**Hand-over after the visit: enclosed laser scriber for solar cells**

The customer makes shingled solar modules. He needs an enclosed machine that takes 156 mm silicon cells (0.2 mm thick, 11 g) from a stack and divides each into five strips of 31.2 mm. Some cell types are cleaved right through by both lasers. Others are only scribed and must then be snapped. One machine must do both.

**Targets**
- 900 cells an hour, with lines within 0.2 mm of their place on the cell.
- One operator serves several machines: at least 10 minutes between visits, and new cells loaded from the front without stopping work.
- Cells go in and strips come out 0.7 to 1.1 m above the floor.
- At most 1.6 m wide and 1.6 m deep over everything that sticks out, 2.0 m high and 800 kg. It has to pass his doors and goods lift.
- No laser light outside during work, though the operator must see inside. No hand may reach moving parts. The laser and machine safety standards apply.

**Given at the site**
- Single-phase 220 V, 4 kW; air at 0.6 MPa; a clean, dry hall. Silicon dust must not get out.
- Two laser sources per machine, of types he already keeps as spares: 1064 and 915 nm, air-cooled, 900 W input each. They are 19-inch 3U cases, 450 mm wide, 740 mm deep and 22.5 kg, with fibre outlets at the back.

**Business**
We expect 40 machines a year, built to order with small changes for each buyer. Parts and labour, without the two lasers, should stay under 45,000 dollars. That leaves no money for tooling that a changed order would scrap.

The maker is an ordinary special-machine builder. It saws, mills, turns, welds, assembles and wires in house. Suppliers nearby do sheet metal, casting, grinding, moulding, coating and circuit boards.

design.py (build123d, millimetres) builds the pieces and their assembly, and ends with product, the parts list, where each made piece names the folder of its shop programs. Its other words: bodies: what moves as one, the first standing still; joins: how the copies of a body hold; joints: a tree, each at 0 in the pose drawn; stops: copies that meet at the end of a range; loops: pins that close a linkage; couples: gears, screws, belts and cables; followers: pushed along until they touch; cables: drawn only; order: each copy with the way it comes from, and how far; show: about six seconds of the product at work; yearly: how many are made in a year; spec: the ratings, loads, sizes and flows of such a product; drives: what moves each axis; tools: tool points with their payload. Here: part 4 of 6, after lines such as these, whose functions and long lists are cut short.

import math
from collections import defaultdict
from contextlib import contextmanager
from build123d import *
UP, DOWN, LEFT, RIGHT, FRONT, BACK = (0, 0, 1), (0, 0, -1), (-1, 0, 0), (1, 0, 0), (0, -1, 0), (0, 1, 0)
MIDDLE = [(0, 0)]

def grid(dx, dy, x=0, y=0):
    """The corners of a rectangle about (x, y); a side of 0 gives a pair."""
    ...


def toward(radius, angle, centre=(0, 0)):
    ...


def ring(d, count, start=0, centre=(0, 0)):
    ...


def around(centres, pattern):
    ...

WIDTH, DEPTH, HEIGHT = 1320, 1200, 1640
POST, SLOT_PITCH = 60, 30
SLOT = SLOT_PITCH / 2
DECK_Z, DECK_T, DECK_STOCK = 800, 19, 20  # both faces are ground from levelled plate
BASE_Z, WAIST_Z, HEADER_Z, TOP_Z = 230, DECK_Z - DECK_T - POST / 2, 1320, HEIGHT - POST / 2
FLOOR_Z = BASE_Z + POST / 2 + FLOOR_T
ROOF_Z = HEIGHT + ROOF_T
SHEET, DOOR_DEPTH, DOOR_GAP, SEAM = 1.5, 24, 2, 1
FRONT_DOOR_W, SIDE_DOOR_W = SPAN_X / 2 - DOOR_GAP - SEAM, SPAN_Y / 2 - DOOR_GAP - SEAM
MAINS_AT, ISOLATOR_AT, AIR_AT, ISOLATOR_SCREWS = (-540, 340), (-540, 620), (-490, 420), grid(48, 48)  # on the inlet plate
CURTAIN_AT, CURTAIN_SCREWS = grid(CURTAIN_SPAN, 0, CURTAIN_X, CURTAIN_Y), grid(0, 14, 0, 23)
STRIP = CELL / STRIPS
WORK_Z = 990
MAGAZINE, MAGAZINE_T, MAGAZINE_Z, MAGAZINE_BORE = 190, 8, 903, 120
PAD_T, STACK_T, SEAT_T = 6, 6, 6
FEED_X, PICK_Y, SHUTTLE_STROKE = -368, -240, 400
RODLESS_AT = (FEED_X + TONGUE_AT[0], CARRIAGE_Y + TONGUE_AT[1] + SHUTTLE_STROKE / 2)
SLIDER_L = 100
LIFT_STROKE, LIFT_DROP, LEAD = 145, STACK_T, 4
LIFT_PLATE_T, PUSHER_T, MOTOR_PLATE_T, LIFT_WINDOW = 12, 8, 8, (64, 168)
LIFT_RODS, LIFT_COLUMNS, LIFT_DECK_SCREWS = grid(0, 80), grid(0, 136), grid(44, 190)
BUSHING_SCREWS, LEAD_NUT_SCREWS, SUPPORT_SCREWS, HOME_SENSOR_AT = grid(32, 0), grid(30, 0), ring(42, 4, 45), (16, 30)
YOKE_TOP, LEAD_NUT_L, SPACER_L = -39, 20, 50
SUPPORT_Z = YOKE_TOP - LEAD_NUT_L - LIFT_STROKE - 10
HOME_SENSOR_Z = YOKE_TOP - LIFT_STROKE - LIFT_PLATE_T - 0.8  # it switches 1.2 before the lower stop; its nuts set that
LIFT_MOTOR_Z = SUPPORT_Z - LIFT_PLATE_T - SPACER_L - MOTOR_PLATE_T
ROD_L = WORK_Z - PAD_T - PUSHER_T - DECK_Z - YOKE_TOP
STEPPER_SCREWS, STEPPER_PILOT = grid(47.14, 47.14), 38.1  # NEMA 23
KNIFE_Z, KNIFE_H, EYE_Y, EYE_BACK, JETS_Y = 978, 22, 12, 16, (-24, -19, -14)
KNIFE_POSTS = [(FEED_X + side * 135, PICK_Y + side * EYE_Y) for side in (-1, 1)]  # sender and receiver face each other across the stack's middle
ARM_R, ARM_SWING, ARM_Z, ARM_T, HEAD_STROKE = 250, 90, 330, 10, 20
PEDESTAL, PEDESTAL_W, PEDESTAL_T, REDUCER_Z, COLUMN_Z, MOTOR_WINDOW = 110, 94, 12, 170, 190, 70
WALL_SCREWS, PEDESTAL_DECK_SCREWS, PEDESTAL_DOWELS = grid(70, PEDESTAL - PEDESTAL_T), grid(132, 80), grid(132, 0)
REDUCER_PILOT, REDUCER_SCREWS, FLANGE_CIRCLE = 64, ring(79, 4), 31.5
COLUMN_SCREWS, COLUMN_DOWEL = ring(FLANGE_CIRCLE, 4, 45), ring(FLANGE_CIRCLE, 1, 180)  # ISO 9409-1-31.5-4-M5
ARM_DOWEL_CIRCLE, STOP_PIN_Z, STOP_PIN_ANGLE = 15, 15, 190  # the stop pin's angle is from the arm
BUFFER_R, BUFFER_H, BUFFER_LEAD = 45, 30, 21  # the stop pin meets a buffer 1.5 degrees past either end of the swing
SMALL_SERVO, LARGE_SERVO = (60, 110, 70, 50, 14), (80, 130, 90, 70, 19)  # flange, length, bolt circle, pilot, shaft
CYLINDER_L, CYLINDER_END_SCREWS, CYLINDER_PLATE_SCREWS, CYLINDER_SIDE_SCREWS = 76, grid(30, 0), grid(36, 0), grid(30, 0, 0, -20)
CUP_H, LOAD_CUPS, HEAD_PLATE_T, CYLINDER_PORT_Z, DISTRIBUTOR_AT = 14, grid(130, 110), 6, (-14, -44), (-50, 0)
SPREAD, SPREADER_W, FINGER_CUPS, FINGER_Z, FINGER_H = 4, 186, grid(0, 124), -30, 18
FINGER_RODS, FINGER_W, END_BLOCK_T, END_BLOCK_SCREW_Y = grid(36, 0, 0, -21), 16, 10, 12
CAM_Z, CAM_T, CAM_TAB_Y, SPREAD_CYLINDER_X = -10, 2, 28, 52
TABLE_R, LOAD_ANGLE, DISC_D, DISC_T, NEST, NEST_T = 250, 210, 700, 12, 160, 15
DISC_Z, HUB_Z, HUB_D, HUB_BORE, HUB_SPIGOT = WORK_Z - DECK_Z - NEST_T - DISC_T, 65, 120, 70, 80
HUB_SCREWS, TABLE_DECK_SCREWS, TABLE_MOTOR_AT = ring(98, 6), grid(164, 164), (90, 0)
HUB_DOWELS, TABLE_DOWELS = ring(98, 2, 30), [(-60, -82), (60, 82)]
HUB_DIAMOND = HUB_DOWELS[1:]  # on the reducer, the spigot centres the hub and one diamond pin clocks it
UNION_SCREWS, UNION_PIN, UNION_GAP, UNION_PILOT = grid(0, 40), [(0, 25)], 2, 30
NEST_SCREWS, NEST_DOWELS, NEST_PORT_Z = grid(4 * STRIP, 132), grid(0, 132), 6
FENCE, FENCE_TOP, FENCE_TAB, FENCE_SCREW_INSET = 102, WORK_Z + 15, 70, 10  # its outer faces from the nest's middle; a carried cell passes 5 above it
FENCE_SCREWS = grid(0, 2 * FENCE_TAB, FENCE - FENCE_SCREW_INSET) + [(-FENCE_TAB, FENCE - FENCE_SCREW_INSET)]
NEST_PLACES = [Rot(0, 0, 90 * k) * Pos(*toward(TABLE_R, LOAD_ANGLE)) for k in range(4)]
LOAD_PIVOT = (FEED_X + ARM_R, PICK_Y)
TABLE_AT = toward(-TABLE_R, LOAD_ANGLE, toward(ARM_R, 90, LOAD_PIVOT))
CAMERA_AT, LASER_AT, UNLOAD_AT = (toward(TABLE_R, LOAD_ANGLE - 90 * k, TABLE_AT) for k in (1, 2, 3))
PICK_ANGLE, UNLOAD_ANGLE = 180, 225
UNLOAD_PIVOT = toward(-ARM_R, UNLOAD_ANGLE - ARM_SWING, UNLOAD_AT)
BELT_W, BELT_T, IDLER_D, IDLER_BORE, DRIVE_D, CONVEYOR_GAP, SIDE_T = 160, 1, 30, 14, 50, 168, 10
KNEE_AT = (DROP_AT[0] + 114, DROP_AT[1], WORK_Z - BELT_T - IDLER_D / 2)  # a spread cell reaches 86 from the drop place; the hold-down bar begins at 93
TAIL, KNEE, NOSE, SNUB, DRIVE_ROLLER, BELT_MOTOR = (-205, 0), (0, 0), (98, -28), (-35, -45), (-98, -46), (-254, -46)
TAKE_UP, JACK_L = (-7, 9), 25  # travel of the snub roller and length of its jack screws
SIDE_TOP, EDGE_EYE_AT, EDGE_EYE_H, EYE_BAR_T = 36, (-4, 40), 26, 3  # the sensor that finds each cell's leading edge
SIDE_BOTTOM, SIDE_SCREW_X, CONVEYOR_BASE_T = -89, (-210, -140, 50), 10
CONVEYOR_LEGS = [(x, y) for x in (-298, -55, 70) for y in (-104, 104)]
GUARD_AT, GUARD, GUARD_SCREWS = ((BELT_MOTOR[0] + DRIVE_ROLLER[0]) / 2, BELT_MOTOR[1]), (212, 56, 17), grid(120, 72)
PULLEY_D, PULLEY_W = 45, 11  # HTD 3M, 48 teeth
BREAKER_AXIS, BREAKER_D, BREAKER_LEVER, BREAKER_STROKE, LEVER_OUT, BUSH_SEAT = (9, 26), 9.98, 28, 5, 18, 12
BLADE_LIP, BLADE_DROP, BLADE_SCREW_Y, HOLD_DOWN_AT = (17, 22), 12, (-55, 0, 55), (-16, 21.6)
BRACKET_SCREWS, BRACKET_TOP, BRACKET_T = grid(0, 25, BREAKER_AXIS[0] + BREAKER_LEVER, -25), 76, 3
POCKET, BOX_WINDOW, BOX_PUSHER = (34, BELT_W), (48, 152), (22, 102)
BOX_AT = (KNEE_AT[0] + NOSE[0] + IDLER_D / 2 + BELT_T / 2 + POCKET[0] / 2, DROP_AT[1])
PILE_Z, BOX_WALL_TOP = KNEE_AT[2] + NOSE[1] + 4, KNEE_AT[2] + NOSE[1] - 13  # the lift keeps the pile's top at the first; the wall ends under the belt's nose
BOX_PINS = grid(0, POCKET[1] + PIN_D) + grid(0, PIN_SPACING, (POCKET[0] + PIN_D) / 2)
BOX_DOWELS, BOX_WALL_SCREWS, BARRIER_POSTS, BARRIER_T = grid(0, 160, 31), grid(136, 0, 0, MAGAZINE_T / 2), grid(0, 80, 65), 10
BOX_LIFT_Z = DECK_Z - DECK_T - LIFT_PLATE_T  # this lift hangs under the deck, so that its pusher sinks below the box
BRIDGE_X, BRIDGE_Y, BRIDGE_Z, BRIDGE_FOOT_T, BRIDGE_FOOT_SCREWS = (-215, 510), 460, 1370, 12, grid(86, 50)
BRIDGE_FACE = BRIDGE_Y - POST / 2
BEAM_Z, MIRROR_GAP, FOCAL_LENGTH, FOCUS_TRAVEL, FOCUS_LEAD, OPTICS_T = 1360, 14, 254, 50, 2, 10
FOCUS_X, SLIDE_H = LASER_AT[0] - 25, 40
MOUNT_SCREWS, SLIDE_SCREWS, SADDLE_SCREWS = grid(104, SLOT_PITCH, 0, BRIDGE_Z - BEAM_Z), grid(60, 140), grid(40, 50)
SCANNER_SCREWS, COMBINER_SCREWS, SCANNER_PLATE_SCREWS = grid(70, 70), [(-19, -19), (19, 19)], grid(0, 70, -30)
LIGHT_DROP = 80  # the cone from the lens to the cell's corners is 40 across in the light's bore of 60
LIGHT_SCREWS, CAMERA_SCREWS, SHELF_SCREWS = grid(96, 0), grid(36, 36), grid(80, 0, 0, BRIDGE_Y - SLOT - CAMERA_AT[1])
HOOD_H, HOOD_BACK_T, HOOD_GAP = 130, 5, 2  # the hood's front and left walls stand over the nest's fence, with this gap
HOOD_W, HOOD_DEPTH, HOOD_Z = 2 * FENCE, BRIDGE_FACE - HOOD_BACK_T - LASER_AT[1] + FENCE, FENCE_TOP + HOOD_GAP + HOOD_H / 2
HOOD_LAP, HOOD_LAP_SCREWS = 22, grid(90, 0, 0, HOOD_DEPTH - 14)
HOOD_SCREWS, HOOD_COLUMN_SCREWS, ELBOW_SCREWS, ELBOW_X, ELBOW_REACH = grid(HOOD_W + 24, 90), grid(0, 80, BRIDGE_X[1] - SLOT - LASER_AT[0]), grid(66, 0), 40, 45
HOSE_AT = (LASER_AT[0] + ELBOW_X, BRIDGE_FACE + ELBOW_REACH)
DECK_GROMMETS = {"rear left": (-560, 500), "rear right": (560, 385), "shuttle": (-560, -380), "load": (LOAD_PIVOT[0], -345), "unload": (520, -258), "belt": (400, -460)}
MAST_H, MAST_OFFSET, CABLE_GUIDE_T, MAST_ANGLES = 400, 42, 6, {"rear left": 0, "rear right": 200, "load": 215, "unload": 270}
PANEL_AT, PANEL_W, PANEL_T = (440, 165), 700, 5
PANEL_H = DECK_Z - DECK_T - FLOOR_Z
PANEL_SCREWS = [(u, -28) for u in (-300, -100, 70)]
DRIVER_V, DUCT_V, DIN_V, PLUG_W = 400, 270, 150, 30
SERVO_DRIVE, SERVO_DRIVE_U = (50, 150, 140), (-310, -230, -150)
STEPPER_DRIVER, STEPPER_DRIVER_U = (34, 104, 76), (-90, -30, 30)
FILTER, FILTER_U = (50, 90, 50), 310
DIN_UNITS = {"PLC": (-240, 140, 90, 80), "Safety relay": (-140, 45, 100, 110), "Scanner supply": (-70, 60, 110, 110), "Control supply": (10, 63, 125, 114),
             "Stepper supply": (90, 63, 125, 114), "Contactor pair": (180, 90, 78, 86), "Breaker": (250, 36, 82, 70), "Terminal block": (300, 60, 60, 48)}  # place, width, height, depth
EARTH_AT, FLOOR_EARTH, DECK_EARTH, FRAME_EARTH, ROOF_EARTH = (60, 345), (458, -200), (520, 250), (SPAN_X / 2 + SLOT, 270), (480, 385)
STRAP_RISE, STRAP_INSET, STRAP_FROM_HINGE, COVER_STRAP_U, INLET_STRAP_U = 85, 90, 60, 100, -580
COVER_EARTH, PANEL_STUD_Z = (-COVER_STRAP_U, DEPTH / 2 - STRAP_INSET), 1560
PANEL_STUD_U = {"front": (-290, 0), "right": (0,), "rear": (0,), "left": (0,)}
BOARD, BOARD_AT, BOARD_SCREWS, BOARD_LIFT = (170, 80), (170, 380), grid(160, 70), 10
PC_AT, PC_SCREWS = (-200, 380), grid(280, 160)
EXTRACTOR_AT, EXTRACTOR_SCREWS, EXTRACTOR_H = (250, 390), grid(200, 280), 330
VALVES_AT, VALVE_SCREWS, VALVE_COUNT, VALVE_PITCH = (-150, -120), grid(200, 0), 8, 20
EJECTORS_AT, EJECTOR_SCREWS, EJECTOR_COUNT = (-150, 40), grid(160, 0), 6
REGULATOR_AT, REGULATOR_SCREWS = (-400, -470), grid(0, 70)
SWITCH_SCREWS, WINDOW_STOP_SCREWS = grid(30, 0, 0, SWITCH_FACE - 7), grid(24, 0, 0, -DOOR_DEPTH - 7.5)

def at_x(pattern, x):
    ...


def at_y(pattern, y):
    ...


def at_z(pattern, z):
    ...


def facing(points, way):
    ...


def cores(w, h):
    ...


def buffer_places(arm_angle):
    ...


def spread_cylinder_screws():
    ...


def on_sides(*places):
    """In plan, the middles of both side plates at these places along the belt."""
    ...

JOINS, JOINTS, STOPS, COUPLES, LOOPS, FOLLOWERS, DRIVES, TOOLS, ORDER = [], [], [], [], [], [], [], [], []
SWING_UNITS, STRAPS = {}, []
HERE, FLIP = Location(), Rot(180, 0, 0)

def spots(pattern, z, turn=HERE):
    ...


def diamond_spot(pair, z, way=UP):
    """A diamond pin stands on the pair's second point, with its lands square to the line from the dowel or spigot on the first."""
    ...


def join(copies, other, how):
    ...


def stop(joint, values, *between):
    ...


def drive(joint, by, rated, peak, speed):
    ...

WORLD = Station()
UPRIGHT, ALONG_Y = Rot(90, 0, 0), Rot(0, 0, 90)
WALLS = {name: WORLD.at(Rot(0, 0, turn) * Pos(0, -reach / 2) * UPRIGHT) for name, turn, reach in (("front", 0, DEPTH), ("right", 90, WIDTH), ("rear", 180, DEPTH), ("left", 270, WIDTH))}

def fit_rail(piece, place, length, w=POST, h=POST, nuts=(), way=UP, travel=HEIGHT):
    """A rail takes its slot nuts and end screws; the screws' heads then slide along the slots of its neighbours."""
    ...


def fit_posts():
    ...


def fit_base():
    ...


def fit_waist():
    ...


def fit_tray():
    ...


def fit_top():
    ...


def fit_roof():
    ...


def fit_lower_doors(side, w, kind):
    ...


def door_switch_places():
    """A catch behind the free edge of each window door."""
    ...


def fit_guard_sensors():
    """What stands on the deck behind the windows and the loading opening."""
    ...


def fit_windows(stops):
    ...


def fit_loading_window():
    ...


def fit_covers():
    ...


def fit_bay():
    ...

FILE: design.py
def fit_lift(name, place, way, rod, rod_l, plate):
    """It goes onto the deck from above or from below."""
    lift = WORLD.at(Pos(*place))
    slide = lift.joint(name, "slide", UP, (LIFT_DROP - LIFT_STROKE, LIFT_DROP)).at(Pos(0, 0, YOKE_TOP - LIFT_DROP))
    spindle = lift.joint(f"{name} screw", "hinge", UP, at=(0, 0, SUPPORT_Z))
    plate_z = SUPPORT_Z - LIFT_PLATE_T
    with lift.group(name, way, 450):
        lift.put("Lift head plate")
        bushings = lift.put_all("Ball bushing", spots(LIFT_RODS, LIFT_PLATE_T))
        lift.screws("Cap", 4, 16, at_z(around(LIFT_RODS, BUSHING_SCREWS), LIFT_PLATE_T + 6))
        lift.put_all("Long pillar", spots(LIFT_COLUMNS, SUPPORT_Z), DOWN)
        lift.screws("Cap", 6, 25, at_z(LIFT_COLUMNS, LIFT_PLATE_T))
        with lift.group(f"{name} carriage", DOWN, 400):
            yoke = slide.put("Lift yoke", Pos(0, 0, -LIFT_PLATE_T))
            nut, screw = lift.step([slide.copy("Lead nut"), spindle.copy("Lead screw", Pos(0, 0, SUPPORT_Z))], UP, 250)
            slide.screws("Cap", 4, 16, at_z(LEAD_NUT_SCREWS, 5))
            slide.put_all(rod, spots(LIFT_RODS, 0))
            slide.screws("Cap", 6, 25, at_z(LIFT_RODS, -LIFT_PLATE_T), DOWN)
        pusher = slide.put(plate, Pos(0, 0, rod_l))
        slide.screws("Flat", 6, 20, at_z(LIFT_RODS, rod_l + PUSHER_T))
        with lift.group(f"{name} bearing", DOWN):
            lift.put("Lift bearing plate", Pos(0, 0, plate_z))
            support = lift.at(Pos(0, 0, SUPPORT_Z)).unit("Support housing", ("Support rings", spindle.body))[0]
            lift.screws("Cap", 4, 16, at_z(SUPPORT_SCREWS, SUPPORT_Z + 5.5))
            lift.put("Home sensor", Pos(*HOME_SENSOR_AT, HOME_SENSOR_Z), DOWN)
            lift.put("Home sensor nut", Pos(*HOME_SENSOR_AT, SUPPORT_Z))
            lift.put("Home sensor nut", Pos(*HOME_SENSOR_AT, plate_z) * FLIP, DOWN)
        spindle.put("Fine nut", Pos(0, 0, SUPPORT_Z - 22), DOWN)
        coupling = spindle.put("Coupling", Pos(0, 0, LIFT_MOTOR_Z + 12), DOWN)
        lift.put_all("Lift spacer", spots(LIFT_COLUMNS, plate_z - SPACER_L), DOWN)
        with lift.group(f"{name} motor", DOWN):
            lift.put("Lift motor plate", Pos(0, 0, LIFT_MOTOR_Z))
            motor = lift.at(Pos(0, 0, LIFT_MOTOR_Z)).unit("Stepper stator", ("Stepper rotor", spindle.body), way=DOWN)
            lift.screws("Cap", 4, 12, at_z(STEPPER_SCREWS, LIFT_MOTOR_Z - 5), DOWN)
        lift.screws("Cap", 6, 80, at_z(LIFT_COLUMNS, LIFT_MOTOR_Z), DOWN)
    lift.screws("Cap", 6, 25, at_z(LIFT_DECK_SCREWS, LIFT_PLATE_T if way == UP else 0), way)
    join([screw, motor[1]], coupling, "clamp")
    COUPLES.append({"follows": spindle.body, "drive": name, "ratio": -360 / LEAD, "between": [screw, nut], "unit": True})
    stop(name, [LIFT_DROP], yoke, bushings[0])
    stop(name, [LIFT_DROP - LIFT_STROKE], nut, support)
    drive(name, motor, 400, 600, 30)  # 0.8 N m running and 1.2 holding, 4 mm lead, a third of it useful
    TOOLS.append({"on": pusher, "at": slide.point((0, 0, rod_l + PUSHER_T)), "payload_kg": 2.6})


def fit_stack(carrier, name, place, top, base_z, pusher, base, pad_piece, work):
    """The pad lies loose between the pins, on the pusher or else on the base."""
    pad_z = top - LIFT_DROP - PAD_T
    rest = base_z + MAGAZINE_T - pad_z
    stack = WORLD.at(Pos(*place, pad_z), carrier).joint(name, "slide", UP, (rest, LIFT_DROP), lifts_off=True)
    pad = stack.put(pad_piece)
    join(stack.put(work, Pos(0, 0, PAD_T)), pad, "rests")
    FOLLOWERS.append({"joint": name, "between": [pad, pusher], "toward": -1})
    stop(name, [rest], pad, base)


def fit_feed():
    fit_lift("feed lift", (FEED_X, PICK_Y, DECK_Z), UP, "Guide rod", ROD_L, "Lift pusher")
    fit_stack("shuttle", "feed stack", (FEED_X, PICK_Y), WORK_Z, MAGAZINE_Z, "Lift pusher-1", fit_tray(), "Stack pad", "Cell stack")
    for (x, y), turn in zip(KNIFE_POSTS, (0, 180)):
        knife, level = WORLD.at(Pos(x, y, KNIFE_Z) * Rot(0, 0, turn)), WORK_Z - KNIFE_Z - 1
        with knife.group(f"air knife {turn}"):
            knife.put("Air knife")
            knife.put_all("Air fitting", facing([(0, -40, level)], FRONT), FRONT)
            knife.put_all("Stack sensor", facing([(-EYE_BACK, EYE_Y, level)], LEFT), LEFT)
            for way in (LEFT, RIGHT):
                knife.put_all("Stack sensor nut", facing([(10 * way[0], EYE_Y, level)], way), way)
        knife.screws("Cap", 6, 25, at_z(MIDDLE, KNIFE_H - 6.5))


def fit_box():
    """With the lift down, the box comes out through the right window: lifted off its pins, drawn clear of the belt's nose, and taken up."""
    box, fork_z = WORLD.at(Pos(*BOX_AT, DECK_Z)), PILE_Z - BARRIER_T / 2 - DECK_Z
    box.put("Pile barrier", Pos(0, 0, fork_z))
    box.screws("Cap", 6, 20, at_z(BARRIER_POSTS, fork_z + BARRIER_T))
    with box.group("output box"):
        base = box.put("Box base")
        box.put_all("Box pin", spots(BOX_PINS, MAGAZINE_T))
        box.screws("Flat", 5, 20, at_z(BOX_PINS, 0), DOWN)
        box.put("Box wall", Pos(-POCKET[0] / 2 - SHEET, 0) * Plane.YZ.location, LEFT)
        box.screws("Button", 4, 10, at_x(BOX_WALL_SCREWS, -POCKET[0] / 2 - SHEET), LEFT)
    join(base, "Deck-1", "rests")
    fit_stack("frame", "output stack", BOX_AT, PILE_Z, DECK_Z, "Box pusher-1", base, "Strip pad", "Strip pile")

def fit_table():
    base = WORLD.at(Pos(*TABLE_AT, DECK_Z))
    table = base.joint("table", "hinge", UP, at=(0, 0, 30))
    shaft = base.at(Pos(*TABLE_MOTOR_AT)).joint("table motor", "hinge", UP)
    with base.group("table drive", UP, 400):
        _, wheel, pinion = base.step([base.copy("Rotary housing"), table.copy("Rotary output"), shaft.copy("Rotary pinion")])
        motor = base.at(Pos(*TABLE_MOTOR_AT, -25)).unit("Table servo stator", ("Table servo rotor", shaft.body), way=DOWN)
        base.screws("Cap", 5, 16, at_z(ring(LARGE_SERVO[2], 4, 45, TABLE_MOTOR_AT), -33), DOWN)
    base.screws("Cap", 8, 30, at_z(TABLE_DECK_SCREWS, 15))
    join(motor[1], pinion, "clamp")
    COUPLES.append({"follows": shaft.body, "drive": "table", "ratio": -18, "between": [pinion, wheel], "unit": True})
    drive("table", motor, 40, 100, 360)  # 2.39 N m x 18, less losses
    with table.group("table hub", UP, 200):
        hub = table.put("Table hub", Pos(0, 0, HUB_Z))
        join(table.put("Diamond pin 6", diamond_spot(MIDDLE + HUB_DIAMOND, HUB_Z, DOWN), DOWN), hub, "press")
        join(table.put_all("Dowel 6x12", spots(HUB_DOWELS, DISC_Z - 6)), hub, "press")
    with table.group("table disc"):
        disc = table.put("Table disc", Pos(0, 0, DISC_Z))
        base.unit("Union stator", ("Union rotor", "table"), way=DOWN)
        table.screws("Cap", 4, 16, at_z(UNION_SCREWS, DISC_Z + DISC_T))
    table.screws("Cap", 8, 120, at_z(HUB_SCREWS, DISC_Z + DISC_T))
    for k, place in enumerate(NEST_PLACES):
        seat = table.at(Pos(0, 0, DISC_Z + DISC_T) * place)
        join(seat.put_all("Dowel 6x12", spots(NEST_DOWELS, -7)), disc, "press")
        nest = seat.put("Vacuum nest")
        seat.screws("Cap", 5, 20, at_z(NEST_SCREWS, NEST_T - 5.5))
        seat.put_all("Air fitting", facing([(NEST / 2, 0, NEST_PORT_Z)], RIGHT), RIGHT, 20)
        seat.put("Light fence", Pos(FENCE, 0) * Plane.YZ.location)
        seat.screws("Button", 4, 10, at_z(FENCE_SCREWS, SHEET))
        if k:
            join(seat.put("Solar cell", Pos(0, 0, NEST_T)), nest, "rests")


def fit_swing_unit(kind, place, angle):
    base = WORLD.at(Pos(*place, DECK_Z))
    arm = base.joint(f"{kind} arm", "hinge", UP, (-ARM_SWING, 0), (0, 0, REDUCER_Z)).at(Rot(0, 0, angle))
    shaft = base.joint(f"{kind} motor", "hinge", UP, at=(0, 0, REDUCER_Z - 100))
    with base.group(f"{kind} pedestal"):
        base.put("Pedestal top", Pos(0, 0, REDUCER_Z))
        _, carrier, sun = base.step([base.copy("Planetary housing", Pos(0, 0, REDUCER_Z)), arm.copy("Planetary output", Pos(0, 0, REDUCER_Z) * Rot(0, 0, STOP_PIN_ANGLE)),
                                     shaft.copy("Planetary input", Pos(0, 0, REDUCER_Z))], DOWN)
        base.screws("Cap", 4, 16, at_z(REDUCER_SCREWS, REDUCER_Z - 5), DOWN)
        motor = base.at(Pos(0, 0, REDUCER_Z - 75)).unit("Arm servo stator", ("Arm servo rotor", shaft.body), way=DOWN)
        base.screws("Cap", 5, 16, at_z(ring(SMALL_SERVO[2], 4, 45), REDUCER_Z - 83), DOWN)
        for turn in (0, 180):
            base.at(Rot(0, 0, turn)).put("Pedestal wall", Pos(0, PEDESTAL_T - PEDESTAL / 2, PEDESTAL_T) * UPRIGHT, FRONT)
        base.screws("Cap", 6, 25, at_z(WALL_SCREWS, REDUCER_Z + PEDESTAL_T))
        base.put("Pedestal base", HERE, DOWN)
        base.screws("Cap", 6, 20, at_z(WALL_SCREWS, 6.5), DOWN)
    base.screws("Cap", 6, 25, at_z(PEDESTAL_DECK_SCREWS, PEDESTAL_T))
    join(motor[1], sun, "clamp")
    COUPLES.append({"follows": shaft.body, "drive": arm.body, "ratio": 10, "between": [sun, carrier], "unit": True})
    drive(arm.body, motor, 12, 36, 450)  # 1.27 N m x 10, less losses
    base.put_all("Arm buffer", spots(buffer_places(angle), REDUCER_Z + PEDESTAL_T))
    base.screws("Cap", 8, 40, at_z(buffer_places(angle), REDUCER_Z + PEDESTAL_T + BUFFER_H))
    flange = arm.at(Pos(0, 0, COLUMN_Z) * Rot(0, 0, STOP_PIN_ANGLE))
    with flange.group(f"{kind} column"):
        column = flange.put("Arm column")
        join(flange.put("Diamond pin 5", diamond_spot(MIDDLE + COLUMN_DOWEL, 0, DOWN), DOWN), column, "press")
        join(flange.put_all("Dowel 4x16", spots(ring(ARM_DOWEL_CIRCLE, 2), ARM_Z - COLUMN_Z - 8)), column, "press")
        join(flange.put_all("Dowel 10x60", facing([(-10, 0, STOP_PIN_Z)], RIGHT), RIGHT), column, "press")
    flange.screws("Cap", 5, 16, at_z(COLUMN_SCREWS, 8))

    tip = arm.at(Pos(ARM_R, 0, ARM_Z) * Rot(0, 0, -angle))
    head = tip.joint(f"{kind} stroke", "slide", DOWN, (0, HEAD_STROKE), (0, 0, -50)).at(Pos(0, 0, -CYLINDER_L))
    with base.group(f"{kind} arm"):
        arm.put("Swing arm", Pos(0, 0, ARM_Z))
        cylinder = tip.unit("Twin cylinder", ("Twin rods", head.body), way=DOWN)
        tip.screws("Cap", 4, 16, at_z(CYLINDER_END_SCREWS, ARM_T))
        plate = fit_suction_head(head) if kind == "load" else fit_spreader(head)
        head.put("Vacuum distributor", Pos(*DISTRIBUTOR_AT), UP, 20)
    SWING_UNITS[kind] = base, arm, tip, head
    arm.put("Arm cap", Pos(0, 0, ARM_Z + ARM_T))
    arm.screws("Cap", 6, 25, at_z(MIDDLE, ARM_Z + ARM_T + 4))
    stop(head.body, (0, HEAD_STROKE), *cylinder)
    drive(head.body, cylinder, 100, 135, 200)  # two 12 mm bores at 0.6 MPa
    TOOLS.append({"on": plate, "at": head.point((0, 0, FINGER_Z - CUP_H)), "payload_kg": 0.011})


def fit_cups(head, pattern, top):
    """Each stem is screwed up or down until its bellows are pressed in by 1 at the end of the stroke, and locked."""
    for place in spots(pattern, FINGER_Z - CUP_H):
        head.at(place).unit("Cup stem", "Suction cup", way=DOWN)
    head.put_all("Stem nut", spots(pattern, top), UP, 30)


def fit_suction_head(head):
    plate = head.put("Suction plate", Pos(0, 0, -HEAD_PLATE_T), DOWN)
    head.screws("Cap", 4, 12, at_z(CYLINDER_PLATE_SCREWS, -HEAD_PLATE_T), DOWN)
    fit_cups(head, LOAD_CUPS, 0)
    return plate


def fit_spreader(head):
    across = Plane.YZ.location
    cam = head.joint("spreader", "slide", BACK, (0, HEAD_STROKE), (SPREAD_CYLINDER_X, 0, 10))
    plate = head.put("Spreader plate", Pos(0, 0, -HEAD_PLATE_T), DOWN)
    head.screws("Flat", 4, 12, at_z(CYLINDER_PLATE_SCREWS, -HEAD_PLATE_T), DOWN)
    cylinder = head.at(Pos(SPREAD_CYLINDER_X, CAM_TAB_Y - CYLINDER_L, 10) * UPRIGHT).unit("Twin cylinder", ("Twin rods", "spreader"))
    head.screws("Cap", 4, 25, at_z(spread_cylinder_screws(), 20))
    cam.put("Spreader cam", HERE, DOWN)
    cam.screws("Button", 4, 10, at_y(around([(SPREAD_CYLINDER_X, 10)], CYLINDER_PLATE_SCREWS), CAM_TAB_Y + CAM_T), BACK)
    with head.group("fingers", DOWN):
        first = head.put("Spreader end", Pos(-SPREADER_W / 2, 0) * across)
        rods = head.put_all("Finger rod", facing(at_x(FINGER_RODS, -SPREADER_W / 2), RIGHT), RIGHT)
        for k in range(-2, 3):
            finger = head.at(Pos(k * STRIP, 0))  # the middle one is held still by the cam's straight slot, and counts to the head
            if k:
                finger = finger.joint(f"finger {k + 3}", "slide", RIGHT, sorted((0, k * SPREAD)), (0, 0, FINGER_RODS[0][1]))
                LOOPS.append({"between": ["spreader", finger.body], "type": "slot", "at": finger.point((0, 0, CAM_Z + CAM_T / 2)), "axis": UP, "along": tuple(Vector(k * SPREAD, -HEAD_STROKE).normalized())})
            with finger.group(f"finger {k + 3}", RIGHT, SPREADER_W):
                bar = finger.put("Spreader finger")
                join(finger.put("Dowel 4x16", Pos(0, 0, CAM_Z + CAM_T - 15.5)), bar, "press")
                join(finger.put_all("Finger bush", facing(at_x(FINGER_RODS, -FINGER_W / 2), RIGHT), RIGHT), bar, "press")
                fit_cups(finger, FINGER_CUPS, FINGER_Z + FINGER_H)
        last = head.put("Spreader end", Pos(SPREADER_W / 2 - END_BLOCK_T, 0) * across, RIGHT)
    head.screws("Cap", 4, 16, at_z(grid(SPREADER_W - END_BLOCK_T, END_BLOCK_SCREW_Y), 0))
    join(rods, first, "press")
    join(rods, last, "press")
    stop("spreader", (0, HEAD_STROKE), *cylinder)
    drive("spreader", cylinder, 100, 135, 100)
    return plate


def fit_bearing(station, size, z, inner_body, outer_body, roller, way):
    """The ring that turns is pressed to its roller; the standing ring slides."""
    inner, outer = station.at(Pos(0, 0, z)).unit((f"Bearing {size} inner", inner_body), (f"Bearing {size} outer", outer_body), way=way)
    join(outer if inner_body == "frame" else inner, roller, "press")


def fit_conveyor():
    """In the side view's frame: x along the belt, y up, z toward the front."""
    plan = WORLD.at(Pos(*KNEE_AT))
    side, half = plan.at(UPRIGHT), CONVEYOR_GAP / 2
    outer = half + SIDE_T
    roller = side.at(Pos(*DRIVE_ROLLER)).joint("belt", "hinge", DOWN)
    shaft = side.at(Pos(*BELT_MOTOR)).joint("belt motor", "hinge", DOWN, at=(0, 0, half))
    with plan.group("conveyor"):
        rear = side.put("Rear side plate", Pos(0, 0, -outer))
        join(side.put("Flanged bush", Pos(*BREAKER_AXIS, -half) * FLIP), rear, "press")
        with side.group("drive roller"):
            drum = roller.put("Drive roller")
            fit_bearing(roller, 6000, -half - 8, "belt", "frame", drum, DOWN)
            fit_bearing(roller, 6000, half, "belt", "frame", drum, UP)
        for name, place in (("tail", TAIL), ("knee", KNEE), ("nose", NOSE), ("snub", SNUB)):
            fixed = side.at(Pos(*place))
            idler = fixed.joint(f"{name} roller", "hinge", DOWN)
            with side.group(idler.body):
                fixed.put("Idler axle")
                tube = idler.put("Idler roller", HERE, UP, 200)
                fit_bearing(fixed, 688, BELT_W / 2 - 3, "frame", idler.body, tube, UP)
                fit_bearing(fixed, 688, -BELT_W / 2 - 2, "frame", idler.body, tube, DOWN)
            COUPLES.append({"follows": idler.body, "drive": "belt", "between": [tube, drum], "belt": "Conveyor belt-1", "crossed": name == "snub"})
        side.put("Hold-down bar", Pos(*HOLD_DOWN_AT))
        side.screws("Cap", 4, 20, at_z([TAIL, KNEE, NOSE, SNUB, HOLD_DOWN_AT], -outer), DOWN)
        side.put("Conveyor belt", HERE, UP, 220)
        with side.group("conveyor front"):
            front = side.put("Front side plate", Pos(0, 0, half))
            join(side.put("Flanged bush", Pos(*BREAKER_AXIS, half), DOWN), front, "press")
            motor = side.at(Pos(*BELT_MOTOR, half)).unit("Stepper stator", ("Stepper rotor", shaft.body), way=DOWN)
            side.screws("Cap", 4, 12, at_z(around([BELT_MOTOR], STEPPER_SCREWS), half - 5), DOWN)
        side.screws("Cap", 4, 20, at_z([TAIL, KNEE, NOSE, SNUB, HOLD_DOWN_AT], outer))
        pulleys = []
        for wheel in (shaft, roller):
            pulleys.append(wheel.put("Belt pulley", Pos(0, 0, outer + 1)))
            wheel.screws("Set", 4, 16, [(19.5, 0, outer + 1 + PULLEY_W / 2)], RIGHT)
        # The endless belt is looped over both loose pulleys and slides on with them; each set screw is then turned to face the gap between the strands
        side.step([side.copy("Toothed belt", Pos(0, 0, outer + 1 + PULLEY_W / 2))], in_place="wound")
        plan.put("Conveyor base", Pos(0, 0, SIDE_BOTTOM - CONVEYOR_BASE_T), DOWN)
        plan.screws("Cap", 5, 20, at_z(on_sides(*SIDE_SCREW_X), SIDE_BOTTOM - CONVEYOR_BASE_T), DOWN)
        plan.screws("Set", 4, JACK_L, at_z(on_sides(SNUB[0]), SNUB[1] - 2 - JACK_L), DOWN, 35)  # they bear on the snub axle's screws, and set tension and tracking
        fit_breaker(side, outer)
        fit_edge_sensor(plan)
    plan.screws("Cap", 6, 25, at_z(CONVEYOR_LEGS, SIDE_BOTTOM))
    side.put("Belt guard", Pos(*GUARD_AT, outer))
    side.screws("Button", 4, 10, at_z(around([GUARD_AT], GUARD_SCREWS), outer + SHEET))
    COUPLES.append({"follows": shaft.body, "drive": "belt", "between": pulleys, "belt": "Toothed belt-1"})
    drive("belt", motor, 0.8, 1.2, 690)


def fit_edge_sensor(plan):
    bar = plan.at(Pos(EDGE_EYE_AT[0], 0, SIDE_TOP))
    eye = bar.at(Pos(0, EDGE_EYE_AT[1]))
    with bar.group("edge sensor"):
        bar.put("Sensor bar", Pos(0, 0, EYE_BAR_T / 2))
        eye.put("Edge sensor", Pos(0, 0, EDGE_EYE_H))
        eye.put("Stack sensor nut", Pos(0, 0, EYE_BAR_T))
        eye.put("Stack sensor nut", FLIP, DOWN)
    bar.screws("Button", 4, 10, at_z(on_sides(0), EYE_BAR_T))


def fit_breaker(side, outer):
    flap = side.at(Pos(*BREAKER_AXIS)).joint("breaker", "hinge", DOWN, (0, round(math.degrees(math.atan(BREAKER_STROKE / BREAKER_LEVER)), 2)))
    flap.put("Breaker shaft", HERE, UP, 250)
    flap.put("Breaker blade", HERE, BACK)
    flap.screws("Button", 4, 10, [(0, 7, z) for z in BLADE_SCREW_Y], BACK)
    side.put("Breaker bracket", Pos(0, 0, outer))
    side.screws("Button", 5, 10, at_z(BRACKET_SCREWS, outer + BRACKET_T))
    flap.put("Breaker lever", Pos(0, 0, outer + LEVER_OUT))
    flap.screws("Set", 4, 8, [(0, 11, outer + LEVER_OUT)], BACK)
    top = side.at(Pos(BRACKET_SCREWS[0][0], BRACKET_TOP, outer + LEVER_OUT) * Rot(-90, 0, 0))
    rod, pin_z = top.joint("breaker rod", "slide", DOWN, (0, BREAKER_STROKE)), BREAKER_AXIS[1] - BRACKET_TOP
    clevis = rod.put("Clevis", Pos(0, 0, pin_z), RIGHT, 30)
    join(rod.put_all("Dowel 4x16", facing([(0, -8, pin_z)], BACK), FRONT), clevis, "glue")  # retaining compound
    rod.put("Stem nut", Pos(0, 0, pin_z + 22), FRONT)
    top.put("Fine nut", Pos(0, 0, -8), FRONT)
    cylinder = top.unit("Pencil barrel", ("Pencil rod", rod.body))
    LOOPS.append({"between": ["breaker", rod.body], "type": "slot", "at": rod.point((0, 0, pin_z)), "axis": BACK, "along": RIGHT})
    stop(rod.body, (0, BREAKER_STROKE), *cylinder)
    drive(rod.body, cylinder, 100, 120, 25)  # 16 mm bore at 0.6 MPa


def fit_bridge():
    middle, span = sum(BRIDGE_X) / 2, BRIDGE_X[1] - BRIDGE_X[0] - POST
    for x in BRIDGE_X:
        foot = WORLD.at(Pos(x, BRIDGE_Y, DECK_Z))
        with foot.group(f"bridge column {x}"):
            foot.put("Bridge foot")
            foot.put("Bridge column", Pos(0, 0, BRIDGE_FOOT_T))
            foot.screws("Flat", 8, 25, at_z(cores(POST, POST), 0), DOWN)
        foot.screws("Cap", 8, 30, at_z(BRIDGE_FOOT_SCREWS, BRIDGE_FOOT_T))

    hood = WORLD.at(Pos(LASER_AT[0], BRIDGE_FACE, HOOD_Z) * UPRIGHT)
    hood.put_all("Slot nut M6", spots(HOOD_COLUMN_SCREWS, 0, ALONG_Y), BACK, 500)
    with hood.group("hood", BACK, 500):
        hood.put("Hood back")
        walls = hood.at(Pos(0, 0, HOOD_BACK_T))
        walls.put("Hood")
        walls.put("Hood side", way=RIGHT)
        walls.screws("Button", 4, 6, at_z(HOOD_SCREWS, SHEET))
        walls.screws("Button", 4, 8, at_x(HOOD_LAP_SCREWS, HOOD_W / 2), RIGHT)
        walls.put_all("Hood nut", facing(at_x(HOOD_LAP_SCREWS, HOOD_W / 2 - 2 * SHEET), LEFT), LEFT, 20)
        hood.put("Hose elbow", Pos(ELBOW_X, 0), DOWN)
        hood.screws("Button", 4, 10, at_z(around([(ELBOW_X, 0)], ELBOW_SCREWS), -5), DOWN)
    hood.screws("Button", 6, 12, at_z(HOOD_COLUMN_SCREWS, HOOD_BACK_T))

    fit_rail("Bridge beam", Pos(middle, BRIDGE_Y, BRIDGE_Z), span, travel=100, nuts=[
        ("Slot nut M6", [(FOCUS_X + x - middle, -POST / 2, z + BEAM_Z - BRIDGE_Z) for x, z in MOUNT_SCREWS], FRONT),
        ("Slot nut M6", [(CAMERA_AT[0] + x - middle, -SLOT, POST / 2) for x, _ in SHELF_SCREWS], UP)])

    shelf = WORLD.at(Pos(*CAMERA_AT, BRIDGE_Z + POST / 2))
    with shelf.group("camera", FRONT):
        shelf.put("Camera shelf")
        shelf.put("Camera", Pos(0, 0, OPTICS_T))
        shelf.screws("Cap", 4, 16, at_z(CAMERA_SCREWS, 0), DOWN)
        shelf.put_all("Light pillar", spots(LIGHT_SCREWS, -LIGHT_DROP), DOWN)
        shelf.screws("Cap", 6, 25, at_z(LIGHT_SCREWS, OPTICS_T))
        shelf.put("Ring light", Pos(0, 0, -LIGHT_DROP), DOWN)
        shelf.screws("Cap", 6, 25, at_z(LIGHT_SCREWS, -LIGHT_DROP - 10), DOWN)
    shelf.screws("Cap", 6, 18, at_z(SHELF_SCREWS, OPTICS_T))


def fit_scanner():
    mount = WORLD.at(Pos(FOCUS_X, BRIDGE_FACE, BEAM_Z) * UPRIGHT)
    mount.put("Focus mount")
    mount.screws("Cap", 6, 18, at_z(MOUNT_SCREWS, OPTICS_T))
    bed = mount.at(Pos(0, 0, OPTICS_T))
    saddle = bed.joint("focus", "slide", BACK, (-FOCUS_TRAVEL / 2, FOCUS_TRAVEL / 2), (0, 0, 21), holds_by=["Slide saddle-1", "Slide spindle-1"])
    wheel = bed.at(Pos(0, 0, 21) * Rot(-90, 0, 0)).joint("focus wheel", "hinge", UP)
    base, nut, spindle = bed.step([bed.copy("Slide base"), saddle.copy("Slide saddle"), wheel.copy("Slide spindle")])
    bed.screws("Cap", 5, 20, at_z(SLIDE_SCREWS, 11))
    COUPLES.append({"follows": wheel.body, "drive": "focus", "ratio": -360 / FOCUS_LEAD, "between": [spindle, nut], "unit": True})
    stop("focus", (-FOCUS_TRAVEL / 2, FOCUS_TRAVEL / 2), nut, base)

    inlet = SCANNER.at(Plane((-50 - OPTICS_T, 0, 0), FRONT, LEFT).location)
    with saddle.group("scanner bracket"):
        saddle.put("Saddle plate", Pos(0, 0, SLIDE_H))
        SCANNER.put("Scanner plate", Pos(-50 - OPTICS_T, 0) * Plane.YZ.location, FRONT)
        saddle.screws("Cap", 5, 16, at_z(SCANNER_PLATE_SCREWS, SLIDE_H + 5.5), DOWN)
    saddle.screws("Cap", 5, 20, at_z(SADDLE_SCREWS, SLIDE_H + OPTICS_T))
    mirrors = [SCANNER.at(place).joint(name, "hinge", UP, (-11, 11), (0, 0, 45)) for name, place in (("mirror x", Rot(0, 0, -45)), ("mirror y", Pos(0, -MIRROR_GAP) * Rot(0, 90, -45)))]
    head, *rotors = SCANNER.step([SCANNER.copy("Scan head"), *[m.copy("Scan mirror") for m in mirrors]], FRONT, 200)
    inlet.screws("Cap", 5, 20, at_z(SCANNER_SCREWS, 0))
    for galvo, rotor in zip(mirrors, rotors):
        drive(galvo.body, [head, rotor], 0.02, 0.08, 1000)
    SCANNER.at(Pos(0, -MIRROR_GAP, -45)).unit("Field lens", "Lens glass", way=DOWN, travel=30)
    inlet.put("Combiner", HERE, UP, 30)
    inlet.screws("Cap", 4, 60, at_z([(-x, y) for x, y in COMBINER_SCREWS], 52))
    inlet.put("Beam expander", Pos(0, 0, 52), UP, 20)
    inlet.put("Collimator", Pos(0, 0, 122), UP, 20)
    inlet.put_all("Collimator", facing([(0, 26, 26)], BACK), BACK, 20)


def fit_cable_guides():
    for name, angle in MAST_ANGLES.items():
        top = WORLD.at(Pos(*DECK_GROMMETS[name], DECK_Z + MAST_H) * Rot(0, 0, angle))
        top.put("Cable guide")
        top.put("Wide washer", Pos(MAST_OFFSET, 0, CABLE_GUIDE_T))
        top.screws("Cap", 6, 20, [(MAST_OFFSET, 0, CABLE_GUIDE_T + 1.6)])


PANEL = WORLD.at(Plane((*PANEL_AT, FLOOR_Z), BACK, RIGHT).location)
SCANNER = WORLD.at(Pos(LASER_AT[0], LASER_AT[1] + MIRROR_GAP, BEAM_Z), "focus")

fit_posts()
fit_base()
fit_bay()
fit_waist()
PANEL.screws("Cap", 5, 25, at_y(PANEL_SCREWS, PANEL_H + DECK_T), BACK)
fit_feed()
fit_box()
fit_conveyor()
fit_swing_unit("load", LOAD_PIVOT, 180)
fit_swing_unit("unload", UNLOAD_PIVOT, UNLOAD_ANGLE)
fit_table()
fit_bridge()
fit_scanner()
fit_cable_guides()
fit_lower_doors("front", FRONT_DOOR_W, "front")
fit_lower_doors("right", SIDE_DOOR_W, "louvre")
WINDOW_STOPS = fit_guard_sensors()
fit_top()
fit_loading_window()
fit_windows(WINDOW_STOPS)
fit_roof()
fit_covers()


# ---------------------------------------------------------------- Cables and tubes

CABLES = []
POWER, SIGNAL, MOTOR, EARTH, AIR, FIBRE = "black rubber", "#707070 rubber", "#d96a10 rubber", "#7fae1e rubber", "#4a90c8 plastic", "#e0c000 rubber"
SENSOR_SOCKETS, BOARD_INLET, BOARD_OUTLET = [(20 * k - 70, -22) for k in range(8)], (-50, 27), (30, 27)  # on the sensor board
FIBRE_R, FIBRE_LOOP, FIBRE_Z = 100, 210, ROOF_Z + 125  # a level loop behind each laser takes up the focus travel


def cable(d, finish, *corners, radius=None):
    """Corners are points, or (body, point); each is rounded to four diameters."""
    corners = [(c[0], Vector(c[1])) if isinstance(c[0], str) else ("frame", Vector(c)) for c in corners]
    legs = [b - a for (_, a), (_, b) in zip(corners, corners[1:])]
    through = [(*corners[0], legs[0])]
    for (body, corner), before, after in zip(corners[1:], legs, legs[1:]):
        reach = min(max((radius or 4 * d) * math.tan(math.radians(before.get_angle(after) / 2)), 2 * d),
                    before.length * (0.95 if before is legs[0] else 0.48), after.length * (0.95 if after is legs[-1] else 0.48))
        through += [(body, corner - before.normalized() * reach, before), (body, corner + after.normalized() * reach, after)]
    through.append((*corners[-1], legs[-1]))
    CABLES.append({"d": d, "finish": finish, "through": [[body, [round(v, 2) for v in p], [round(v, 4) for v in way.normalized()]] for body, p, way in through]})


def on(station, *points):
    return [(station.body, station.point(p)) for p in points]


def plug(size, u, side, level=0):
    """Under a drive or the filter: side -1 is its output, 1 its input."""
    return u + 10 * side, DRIVER_V - size[1] / 2 - 10, PLUG_W + 5 * level


def terminal(name, slot=0, level=0):
    """On top of a unit on the DIN rail, under a slot of the duct."""
    u, _, h, _ = DIN_UNITS[name]
    return u // 20 * 20 + 20 * slot, DIN_V + h / 2, PLUG_W + 6 * level


def in_duct(start, u):
    """From a plug or terminal into the duct and along it to u; cables take its lanes in turn."""
    lane = DUCT_V - 12 + 5 * (len(CABLES) % 6)
    return [PANEL.point(p) for p in (start, (start[0], lane, start[2]), (u, lane, start[2]))]


def link(d, finish, start, end):
    cable(d, finish, *in_duct(start, end[0])[:2], *in_duct(end, start[0])[1::-1])


def over_floor(start, y):
    """Out of the duct's nearer end and down to the floor, short of the output lift."""
    *run, (x, _, z) = in_duct(start, 0)
    drop = y + 85 if y < BOX_AT[1] + 105 else y
    return [*run, (x, drop, z), *dict.fromkeys([(x, drop, FLOOR_Z + 8), (x, y, FLOOR_Z + 8)])]


def up_from_duct(start, x, y, z):
    run = in_duct(start, y - PANEL_AT[1])
    return [*run, (x, y, run[-1][2]), (x, y, z)]


def from_board(socket_at, onward):
    u, v = BOARD_AT[0] + socket_at[0], BOARD_AT[1] + socket_at[1]
    return [PANEL.point((u, v, BOARD_LIFT + 1.6)), *onward((u, v, 44 if socket_at[1] < 0 else 54))]


def rising(run, x, y, z):
    """On from a level run to under a place, and up; from behind the electrical plate it passes round its front edge."""
    start, lane, level = run[-1]
    if start < PANEL_AT[0] < x:
        run = [*run, (PANEL_AT[0] - 70, lane, level), (PANEL_AT[0] - 70, y, level)]
    elif abs(lane - y) > 60 and abs(start - x) > 60:
        run = [*run, (x, lane, level)]
    return [*run, (x, y, level), (x, y, z)]


RISERS = defaultdict(int)


def riser(name):
    """The next free place in a deck grommet."""
    RISERS[name] += 1
    return ring(32, 12, 0, DECK_GROMMETS[name])[RISERS[name] - 1]


def outlet(bank_at, count, k, side, level):
    x, y = bank_at[0] + VALVE_PITCH * (k - (count - 1) / 2), bank_at[1] + 12 * side
    return [(x, y, FLOOR_Z + 72), (x, y, FLOOR_Z + level + 6 * k)]


def valve(k, side):
    return outlet(VALVES_AT, VALVE_COUNT, k, side, 100)


def ejector(k):
    return outlet(EJECTORS_AT, EJECTOR_COUNT, k, -1, 150)


def sensor(k):
    return from_board(SENSOR_SOCKETS[k], lambda start: over_floor(start, -300 - 5 * k))


def computer(k):
    x, y, z = PC_AT[0] - 100 + 40 * k, PC_AT[1] - 120, FLOOR_Z + 70
    return [(x, y, z), (x, y - 40 - 9 * k, z), (x, y - 40 - 9 * k, FLOOR_Z + 8)]


def wire_supplies():
    x, rear = -MAINS_AT[0], DEPTH / 2
    cable(11, POWER, (x, rear + 60, MAINS_AT[1]), (x, rear + 12, MAINS_AT[1]), (x, rear - 130, MAINS_AT[1]), (x, rear - 130, ISOLATOR_AT[1]), (x, rear - 58, ISOLATOR_AT[1]))
    *run, (x_duct, y, z) = in_duct(terminal("Breaker", 1), rear - 45 - PANEL_AT[1])
    cable(11, POWER, *run, (x_duct, y, z), (x_duct, y, ISOLATOR_AT[1]), (x - 10, y, ISOLATOR_AT[1]))
    link(11, POWER, terminal("Breaker"), plug(FILTER, FILTER_U, 1))
    cable(11, POWER, *on(PANEL, plug(FILTER, FILTER_U, -1), terminal("Terminal block")))
    for name, slot in (("Contactor pair", 1), ("Control supply", 1), ("Scanner supply", 1)):
        link(5, POWER, terminal("Terminal block", -1, -1), terminal(name, slot))
    link(5, POWER, terminal("Contactor pair", -1), terminal("Stepper supply", 1))
    link(4, SIGNAL, terminal("Safety relay", 1), terminal("Contactor pair", -2))
    link(3, SIGNAL, terminal("Safety relay", 1, 3), terminal("PLC", 1, 3))
    for name in ("PLC", "Safety relay"):
        link(4, SIGNAL, terminal("Control supply"), terminal(name, 1, -1))
    for u in SERVO_DRIVE_U:
        link(5, POWER, terminal("Contactor pair"), plug(SERVO_DRIVE, u, 1, -1))
        link(4, SIGNAL, terminal("PLC", 0 if abs(u + 230) > 20 else -2), plug(SERVO_DRIVE, u, 1, 1))
        link(3, SIGNAL, terminal("Safety relay", 1, 2), plug(SERVO_DRIVE, u, 1))
    for u in STEPPER_DRIVER_U:
        link(4, POWER, terminal("Stepper supply"), plug(STEPPER_DRIVER, u, 1, -1))
        link(4, SIGNAL, terminal("PLC", 3), plug(STEPPER_DRIVER, u, 1, 1))
    for place, end in ((BOARD_INLET, terminal("Control supply", 0, 1)), (BOARD_OUTLET, terminal("PLC", 2))):
        cable(4, SIGNAL, *from_board(place, lambda start: in_duct(start, 0)[:2] + in_duct(end, 0)[1::-1]))
    *run, (x, y, z) = over_floor(terminal("Terminal block", 1), 560)
    cable(6, POWER, *run, (x, y, z + 50), (EXTRACTOR_AT[0] + 120, y, z + 50), (EXTRACTOR_AT[0] + 120, EXTRACTOR_AT[1] + 128, z + 50))
    for k, start in ((5, terminal("Control supply", 0, 2)), (4, terminal("PLC", -3))):
        *run, last = computer(k)
        cable(5, SIGNAL, *over_floor(start, -175 - 6 * k), (10 + 6 * k, -175 - 6 * k, last[2]), (10 + 6 * k, *last[1:]), last, *run[::-1])
    for k, (start, (x, y), count, plug_y) in enumerate(((terminal("PLC", -1), VALVES_AT, VALVE_COUNT, -20), (terminal("PLC", -1, 1), EJECTORS_AT, EJECTOR_COUNT, -20),
                                                        (terminal("Safety relay", 1, 1), VALVES_AT, VALVE_COUNT, 20))):
        lane, turn = -212 - 6 * k, 8 * k
        cable(5, SIGNAL, *over_floor(start, lane), (turn, lane, FLOOR_Z + 8), (turn, y + plug_y, FLOOR_Z + 18), (x + VALVE_PITCH * count / 2 + 8, y + plug_y, FLOOR_Z + 18))


def wire_earth():
    earth = terminal("Terminal block", -1, -2)
    cable(4, EARTH, *in_duct(earth, EARTH_AT[0]), *on(PANEL, (*EARTH_AT, earth[2]), (*EARTH_AT, 4)))
    cable(4, EARTH, *over_floor(earth, FLOOR_EARTH[1])[:-1], (*FLOOR_EARTH, FLOOR_Z + 4))
    cable(4, EARTH, *up_from_duct(earth, *DECK_EARTH, DECK_Z - DECK_T - 4))
    cable(4, EARTH, *up_from_duct(earth, *FRAME_EARTH, WAIST_Z - POST / 2 - 4))
    cable(4, EARTH, *up_from_duct(earth, *riser("rear right"), HEIGHT - POST), (*ROOF_EARTH, HEIGHT - POST), (*ROOF_EARTH, HEIGHT - 10))
    for wall, body, u, level in STRAPS:
        z, loop = level + STRAP_RISE, level + STRAP_RISE + 130
        cable(4, EARTH, *on(wall, (u, level + 4, -STRAP_INSET), (u, loop, -STRAP_INSET)), *on(wall.at(body=body), (u, loop, -40), (u, z, -40), (u, z, -10)))
    lane = POST + 10
    leads = [[WALLS[side].point((u, PANEL_STUD_Z, -depth)) for depth in (SLOT + 10, lane)] for side, places in PANEL_STUD_U.items() for u in places]
    corners = [[]] + [[(i * (WIDTH / 2 - lane), j * (DEPTH / 2 - lane), PANEL_STUD_Z)] for i, j in ((1, -1), (1, 1), (-1, 1))]
    for start, corner, end in zip(leads, corners, leads[1:]):
        cable(4, EARTH, *start, *corner, *end[::-1])
    cable(4, EARTH, leads[2][0], (ROOF_EARTH[0], 0, PANEL_STUD_Z), (*ROOF_EARTH, PANEL_STUD_Z), (*ROOF_EARTH, HEIGHT - 10))


def wire_motors():
    arm_plug, table_plug = DECK_Z + REDUCER_Z - 87 - SMALL_SERVO[1], DECK_Z - 37 - LARGE_SERVO[1]
    servos = (*LOAD_PIVOT, arm_plug, -240), (*UNLOAD_PIVOT, arm_plug, -365), (TABLE_AT[0] + TABLE_MOTOR_AT[0], TABLE_AT[1], table_plug, -228)
    for u, (x, y, z, lane) in zip(SERVO_DRIVE_U, servos):
        for side, finish in ((-1, MOTOR), (1, SIGNAL)):
            cable(6, finish, *rising(over_floor(plug(SERVO_DRIVE, u, -1, side), lane + 3 * side), x + 12 * side, y, z))
    for k, (x, y, z) in enumerate(((FEED_X, PICK_Y, DECK_Z), (*BOX_AT, BOX_LIFT_Z))):
        cable(5, MOTOR, *rising(over_floor(plug(STEPPER_DRIVER, STEPPER_DRIVER_U[k], -1), -252 - 6 * k), x, y, z + LIFT_MOTOR_Z - 84))
        eye, below = (x + HOME_SENSOR_AT[0], y + HOME_SENSOR_AT[1]), z + HOME_SENSOR_Z - 60
        cable(3, SIGNAL, *rising(sensor(k), x + 45, eye[1], below), (*eye, below), (*eye, below + 20))
    x, z = KNEE_AT[0] + BELT_MOTOR[0], KNEE_AT[2] + BELT_MOTOR[1]
    cable(5, MOTOR, *rising(over_floor(plug(STEPPER_DRIVER, STEPPER_DRIVER_U[2], -1), -264), *riser("load"), DECK_Z + 30),
          (x - 85, KNEE_AT[1] + 40, DECK_Z + 30), (x - 85, KNEE_AT[1] + 40, z), (x, KNEE_AT[1] + 40, z), (x, KNEE_AT[1], z))

def pipe_deck():
    x, y, z = *REGULATOR_AT, AIR_AT[1]
    inlet, rear, low = -AIR_AT[0], DEPTH / 2 - 52, FLOOR_Z + 20
    cable(9.8, AIR, (inlet, DEPTH / 2 + 40, z), (inlet, rear, z), (inlet, rear, low), (x - 120, rear, low), (x - 120, y, low), (x - 120, y, z), (x - 67, y, z))
    for port, turn, (u, v), count in (((x + 92, y), (x + 128, y), VALVES_AT, VALVE_COUNT), ((x + 40, y + 25), (x + 40, y + 70), EJECTORS_AT, EJECTOR_COUNT)):
        cable(8, AIR, (*port, z), (*turn, z), (*turn, low), (turn[0], v + 20, low), (u - VALVE_PITCH * count / 2 - 8, v + 20, low))
    cable(4, SIGNAL, *rising(over_floor(terminal("Safety relay", 1, -2), y + 75), x + 72, y + 75, z + 45), (x + 72, y + 18, z + 45))
    cable(50, SIGNAL, (*HOSE_AT, HOOD_Z + 5 - ELBOW_REACH), (*HOSE_AT, FLOOR_Z + EXTRACTOR_H + 30))

    x, end = RODLESS_AT[0], RODLESS_AT[1] - (SHUTTLE_STROKE + SLIDER_L) / 2 - 30
    for k, (d, finish, source) in enumerate(((4, AIR, valve(0, -1)), (4, AIR, valve(0, 1)), (3, SIGNAL, sensor(2)))):
        cable(d, finish, *rising(source, *riser("shuttle"), DECK_Z + 22), (x + 10 - 10 * k, end - 50, DECK_Z + 22), (x + 10 - 10 * k, end, DECK_Z + 22))

    (left, y_left), (right, y_right), y, z = *KNIFE_POSTS, PICK_Y, WORK_Z - 1
    cable(4, AIR, *rising(valve(1, -1), *riser("shuttle"), z), (left, y_left - 85, z), (left, y_left - 54, z))
    cable(3, SIGNAL, *rising(sensor(3), *riser("shuttle"), z), (left - 60, y, z), (left - EYE_BACK, y, z))
    cable(4, AIR, *rising(valve(2, -1), *riser("load"), DECK_Z + 30), (right + 26, y - 95, DECK_Z + 30), (right + 26, y_right + 80, DECK_Z + 30), (right, y_right + 80, z), (right, y_right + 54, z))
    cable(3, SIGNAL, *rising(sensor(4), *riser("load"), z), (right + 45, y - 85, z), (right + 45, y, z), (right + EYE_BACK, y, z))

    x, y = KNEE_AT[0] + BRACKET_SCREWS[0][0], KNEE_AT[1] - CONVEYOR_GAP / 2 - SIDE_T - LEVER_OUT
    for k, (d, finish, source, reach, height) in enumerate(((4, AIR, valve(7, -1), 20, 7), (3, SIGNAL, sensor(5), 8.5, 38), (4, AIR, valve(7, 1), 20, 69))):
        down, z = x + 61 + 5 * k, KNEE_AT[2] + BRACKET_TOP + height
        cable(d, finish, *rising(source, *riser("belt"), DECK_Z + 30), (down, y, DECK_Z + 30), (down, y, z), (x + reach, y, z))

    for k, (x, y) in enumerate(ring(18, 4, 225)):
        cable(4, AIR, *rising(ejector(k + 2), TABLE_AT[0] + x, TABLE_AT[1] + y, DECK_Z - 10))
        hub = WORLD.at(Pos(*TABLE_AT, DECK_Z + DISC_Z + DISC_T), "table")
        cable(4, AIR, *on(hub, (x, y, 2), (x, y, 20)), *on(hub.at(NEST_PLACES[k]), (NEST / 2 + 50, 0, NEST_PORT_Z), (NEST / 2 + 14, 0, NEST_PORT_Z)))

    for k, ((side, hand), catch) in enumerate(door_switch_places().items()):
        grommet = {"front": ("load", "belt"), "right": ("unload", "rear right"), "left": ("rear left", "shuttle")}[side][hand > 0]
        for lead, finish in enumerate((SIGNAL, POWER)):
            end = [(u * hand, 5 + 5 * lead, SWITCH_SCREWS[0][1]) for u in (90, 22)]
            cable(3, finish, *rising(over_floor(terminal("Safety relay", -lead, k - 1), -272 - 4 * k), *riser(grommet), DECK_Z + 16), *on(catch, *end))


def wire_barriers():
    for k, ((x, y), grommet) in enumerate(zip(CURTAIN_AT, ("shuttle", "load"))):
        (u, v), z = riser(grommet), DECK_Z + 30
        cable(4, SIGNAL, *rising(over_floor(terminal("Safety relay", -k, -2), -292 - 4 * k), u, v, z), (u, y + 95, z), (x, y + 55, z), (x, y + 7.5, z))
    x, y = BOX_AT[0] + BARRIER_POSTS[0][0], BOX_AT[1] + 80
    cable(3, SIGNAL, *rising(sensor(1), *riser("unload"), DECK_Z + 30), (x + 35, y + 55, DECK_Z + 30), (x, y, DECK_Z + 30), (x, y, PILE_Z - BARRIER_T / 2))
    (x, y), z, front = around([KNEE_AT[:2]], [EDGE_EYE_AT])[0], KNEE_AT[2] + SIDE_TOP + EDGE_EYE_H, KNEE_AT[1] - 125
    cable(3, SIGNAL, *rising(sensor(5), *riser("belt"), DECK_Z + 30), (x, front, DECK_Z + 30), (x, front, z + 20), (x, y, z + 20), (x, y, z))


def pipe_arm(kind, first_valve, k):
    """Tubes arch over the pivot, where the swing only twists them, and run along the arm."""
    base, arm, tip, head = SWING_UNITS[kind]
    above = ARM_T + 14
    lines = [(4, AIR, valve(first_valve, side), on(tip, (reach, 0, above), (reach, 0, z), (31, 0, z))) for side, reach, z in zip((-1, 1), (58, 72), CYLINDER_PORT_Z)]
    lines.append((3, SIGNAL, sensor(6 + k), on(tip, (65, 0, above), (65, 0, -29), (23, 0, -29))))
    lines.append((4, AIR, ejector(k), on(arm, (ARM_R - 50, 0, ARM_Z + above + 8)) + on(tip, (0, 0, 60), (DISTRIBUTOR_AT[0], 0, 60)) + on(head, (*DISTRIBUTOR_AT, 46))))
    if kind == "unload":
        for side, z in zip((-1, 1), CYLINDER_PORT_Z):
            x, y = SPREAD_CYLINDER_X + 31, CAM_TAB_Y - CYLINDER_L - z
            lines.append((4, AIR, valve(first_valve + 1, side), on(tip, (x + 22, y, above)) + on(head, (x + 22, y, 10), (x, y, 10))))
    for n, (d, finish, source, end) in enumerate(lines):
        top, lane = ARM_Z + 110 + 4 * n, 4 * n - 2 * len(lines) + 2
        cable(d, finish, *rising(source, *riser(kind), DECK_Z + top), *on(base, (0, 0, top)), *on(arm, (0, lane, ARM_Z + above + 4), (90, lane, ARM_Z + above)), *end)
    cups = [(head, *p) for p in LOAD_CUPS] if kind == "load" else [(head.at(body=f"finger {n + 3}") if n else head, n * STRIP, y) for n in range(-2, 3) for _, y in FINGER_CUPS]
    for carrier, x, y in cups:
        bearing = math.degrees(math.atan2(1.6 * y, x - DISTRIBUTOR_AT[0]))
        cable(3, AIR, *on(head, (*toward(11, bearing, DISTRIBUTOR_AT), 30), (*toward(32, bearing, DISTRIBUTOR_AT), 30)), *on(carrier, (x, y, 30), (x, y, 10)))
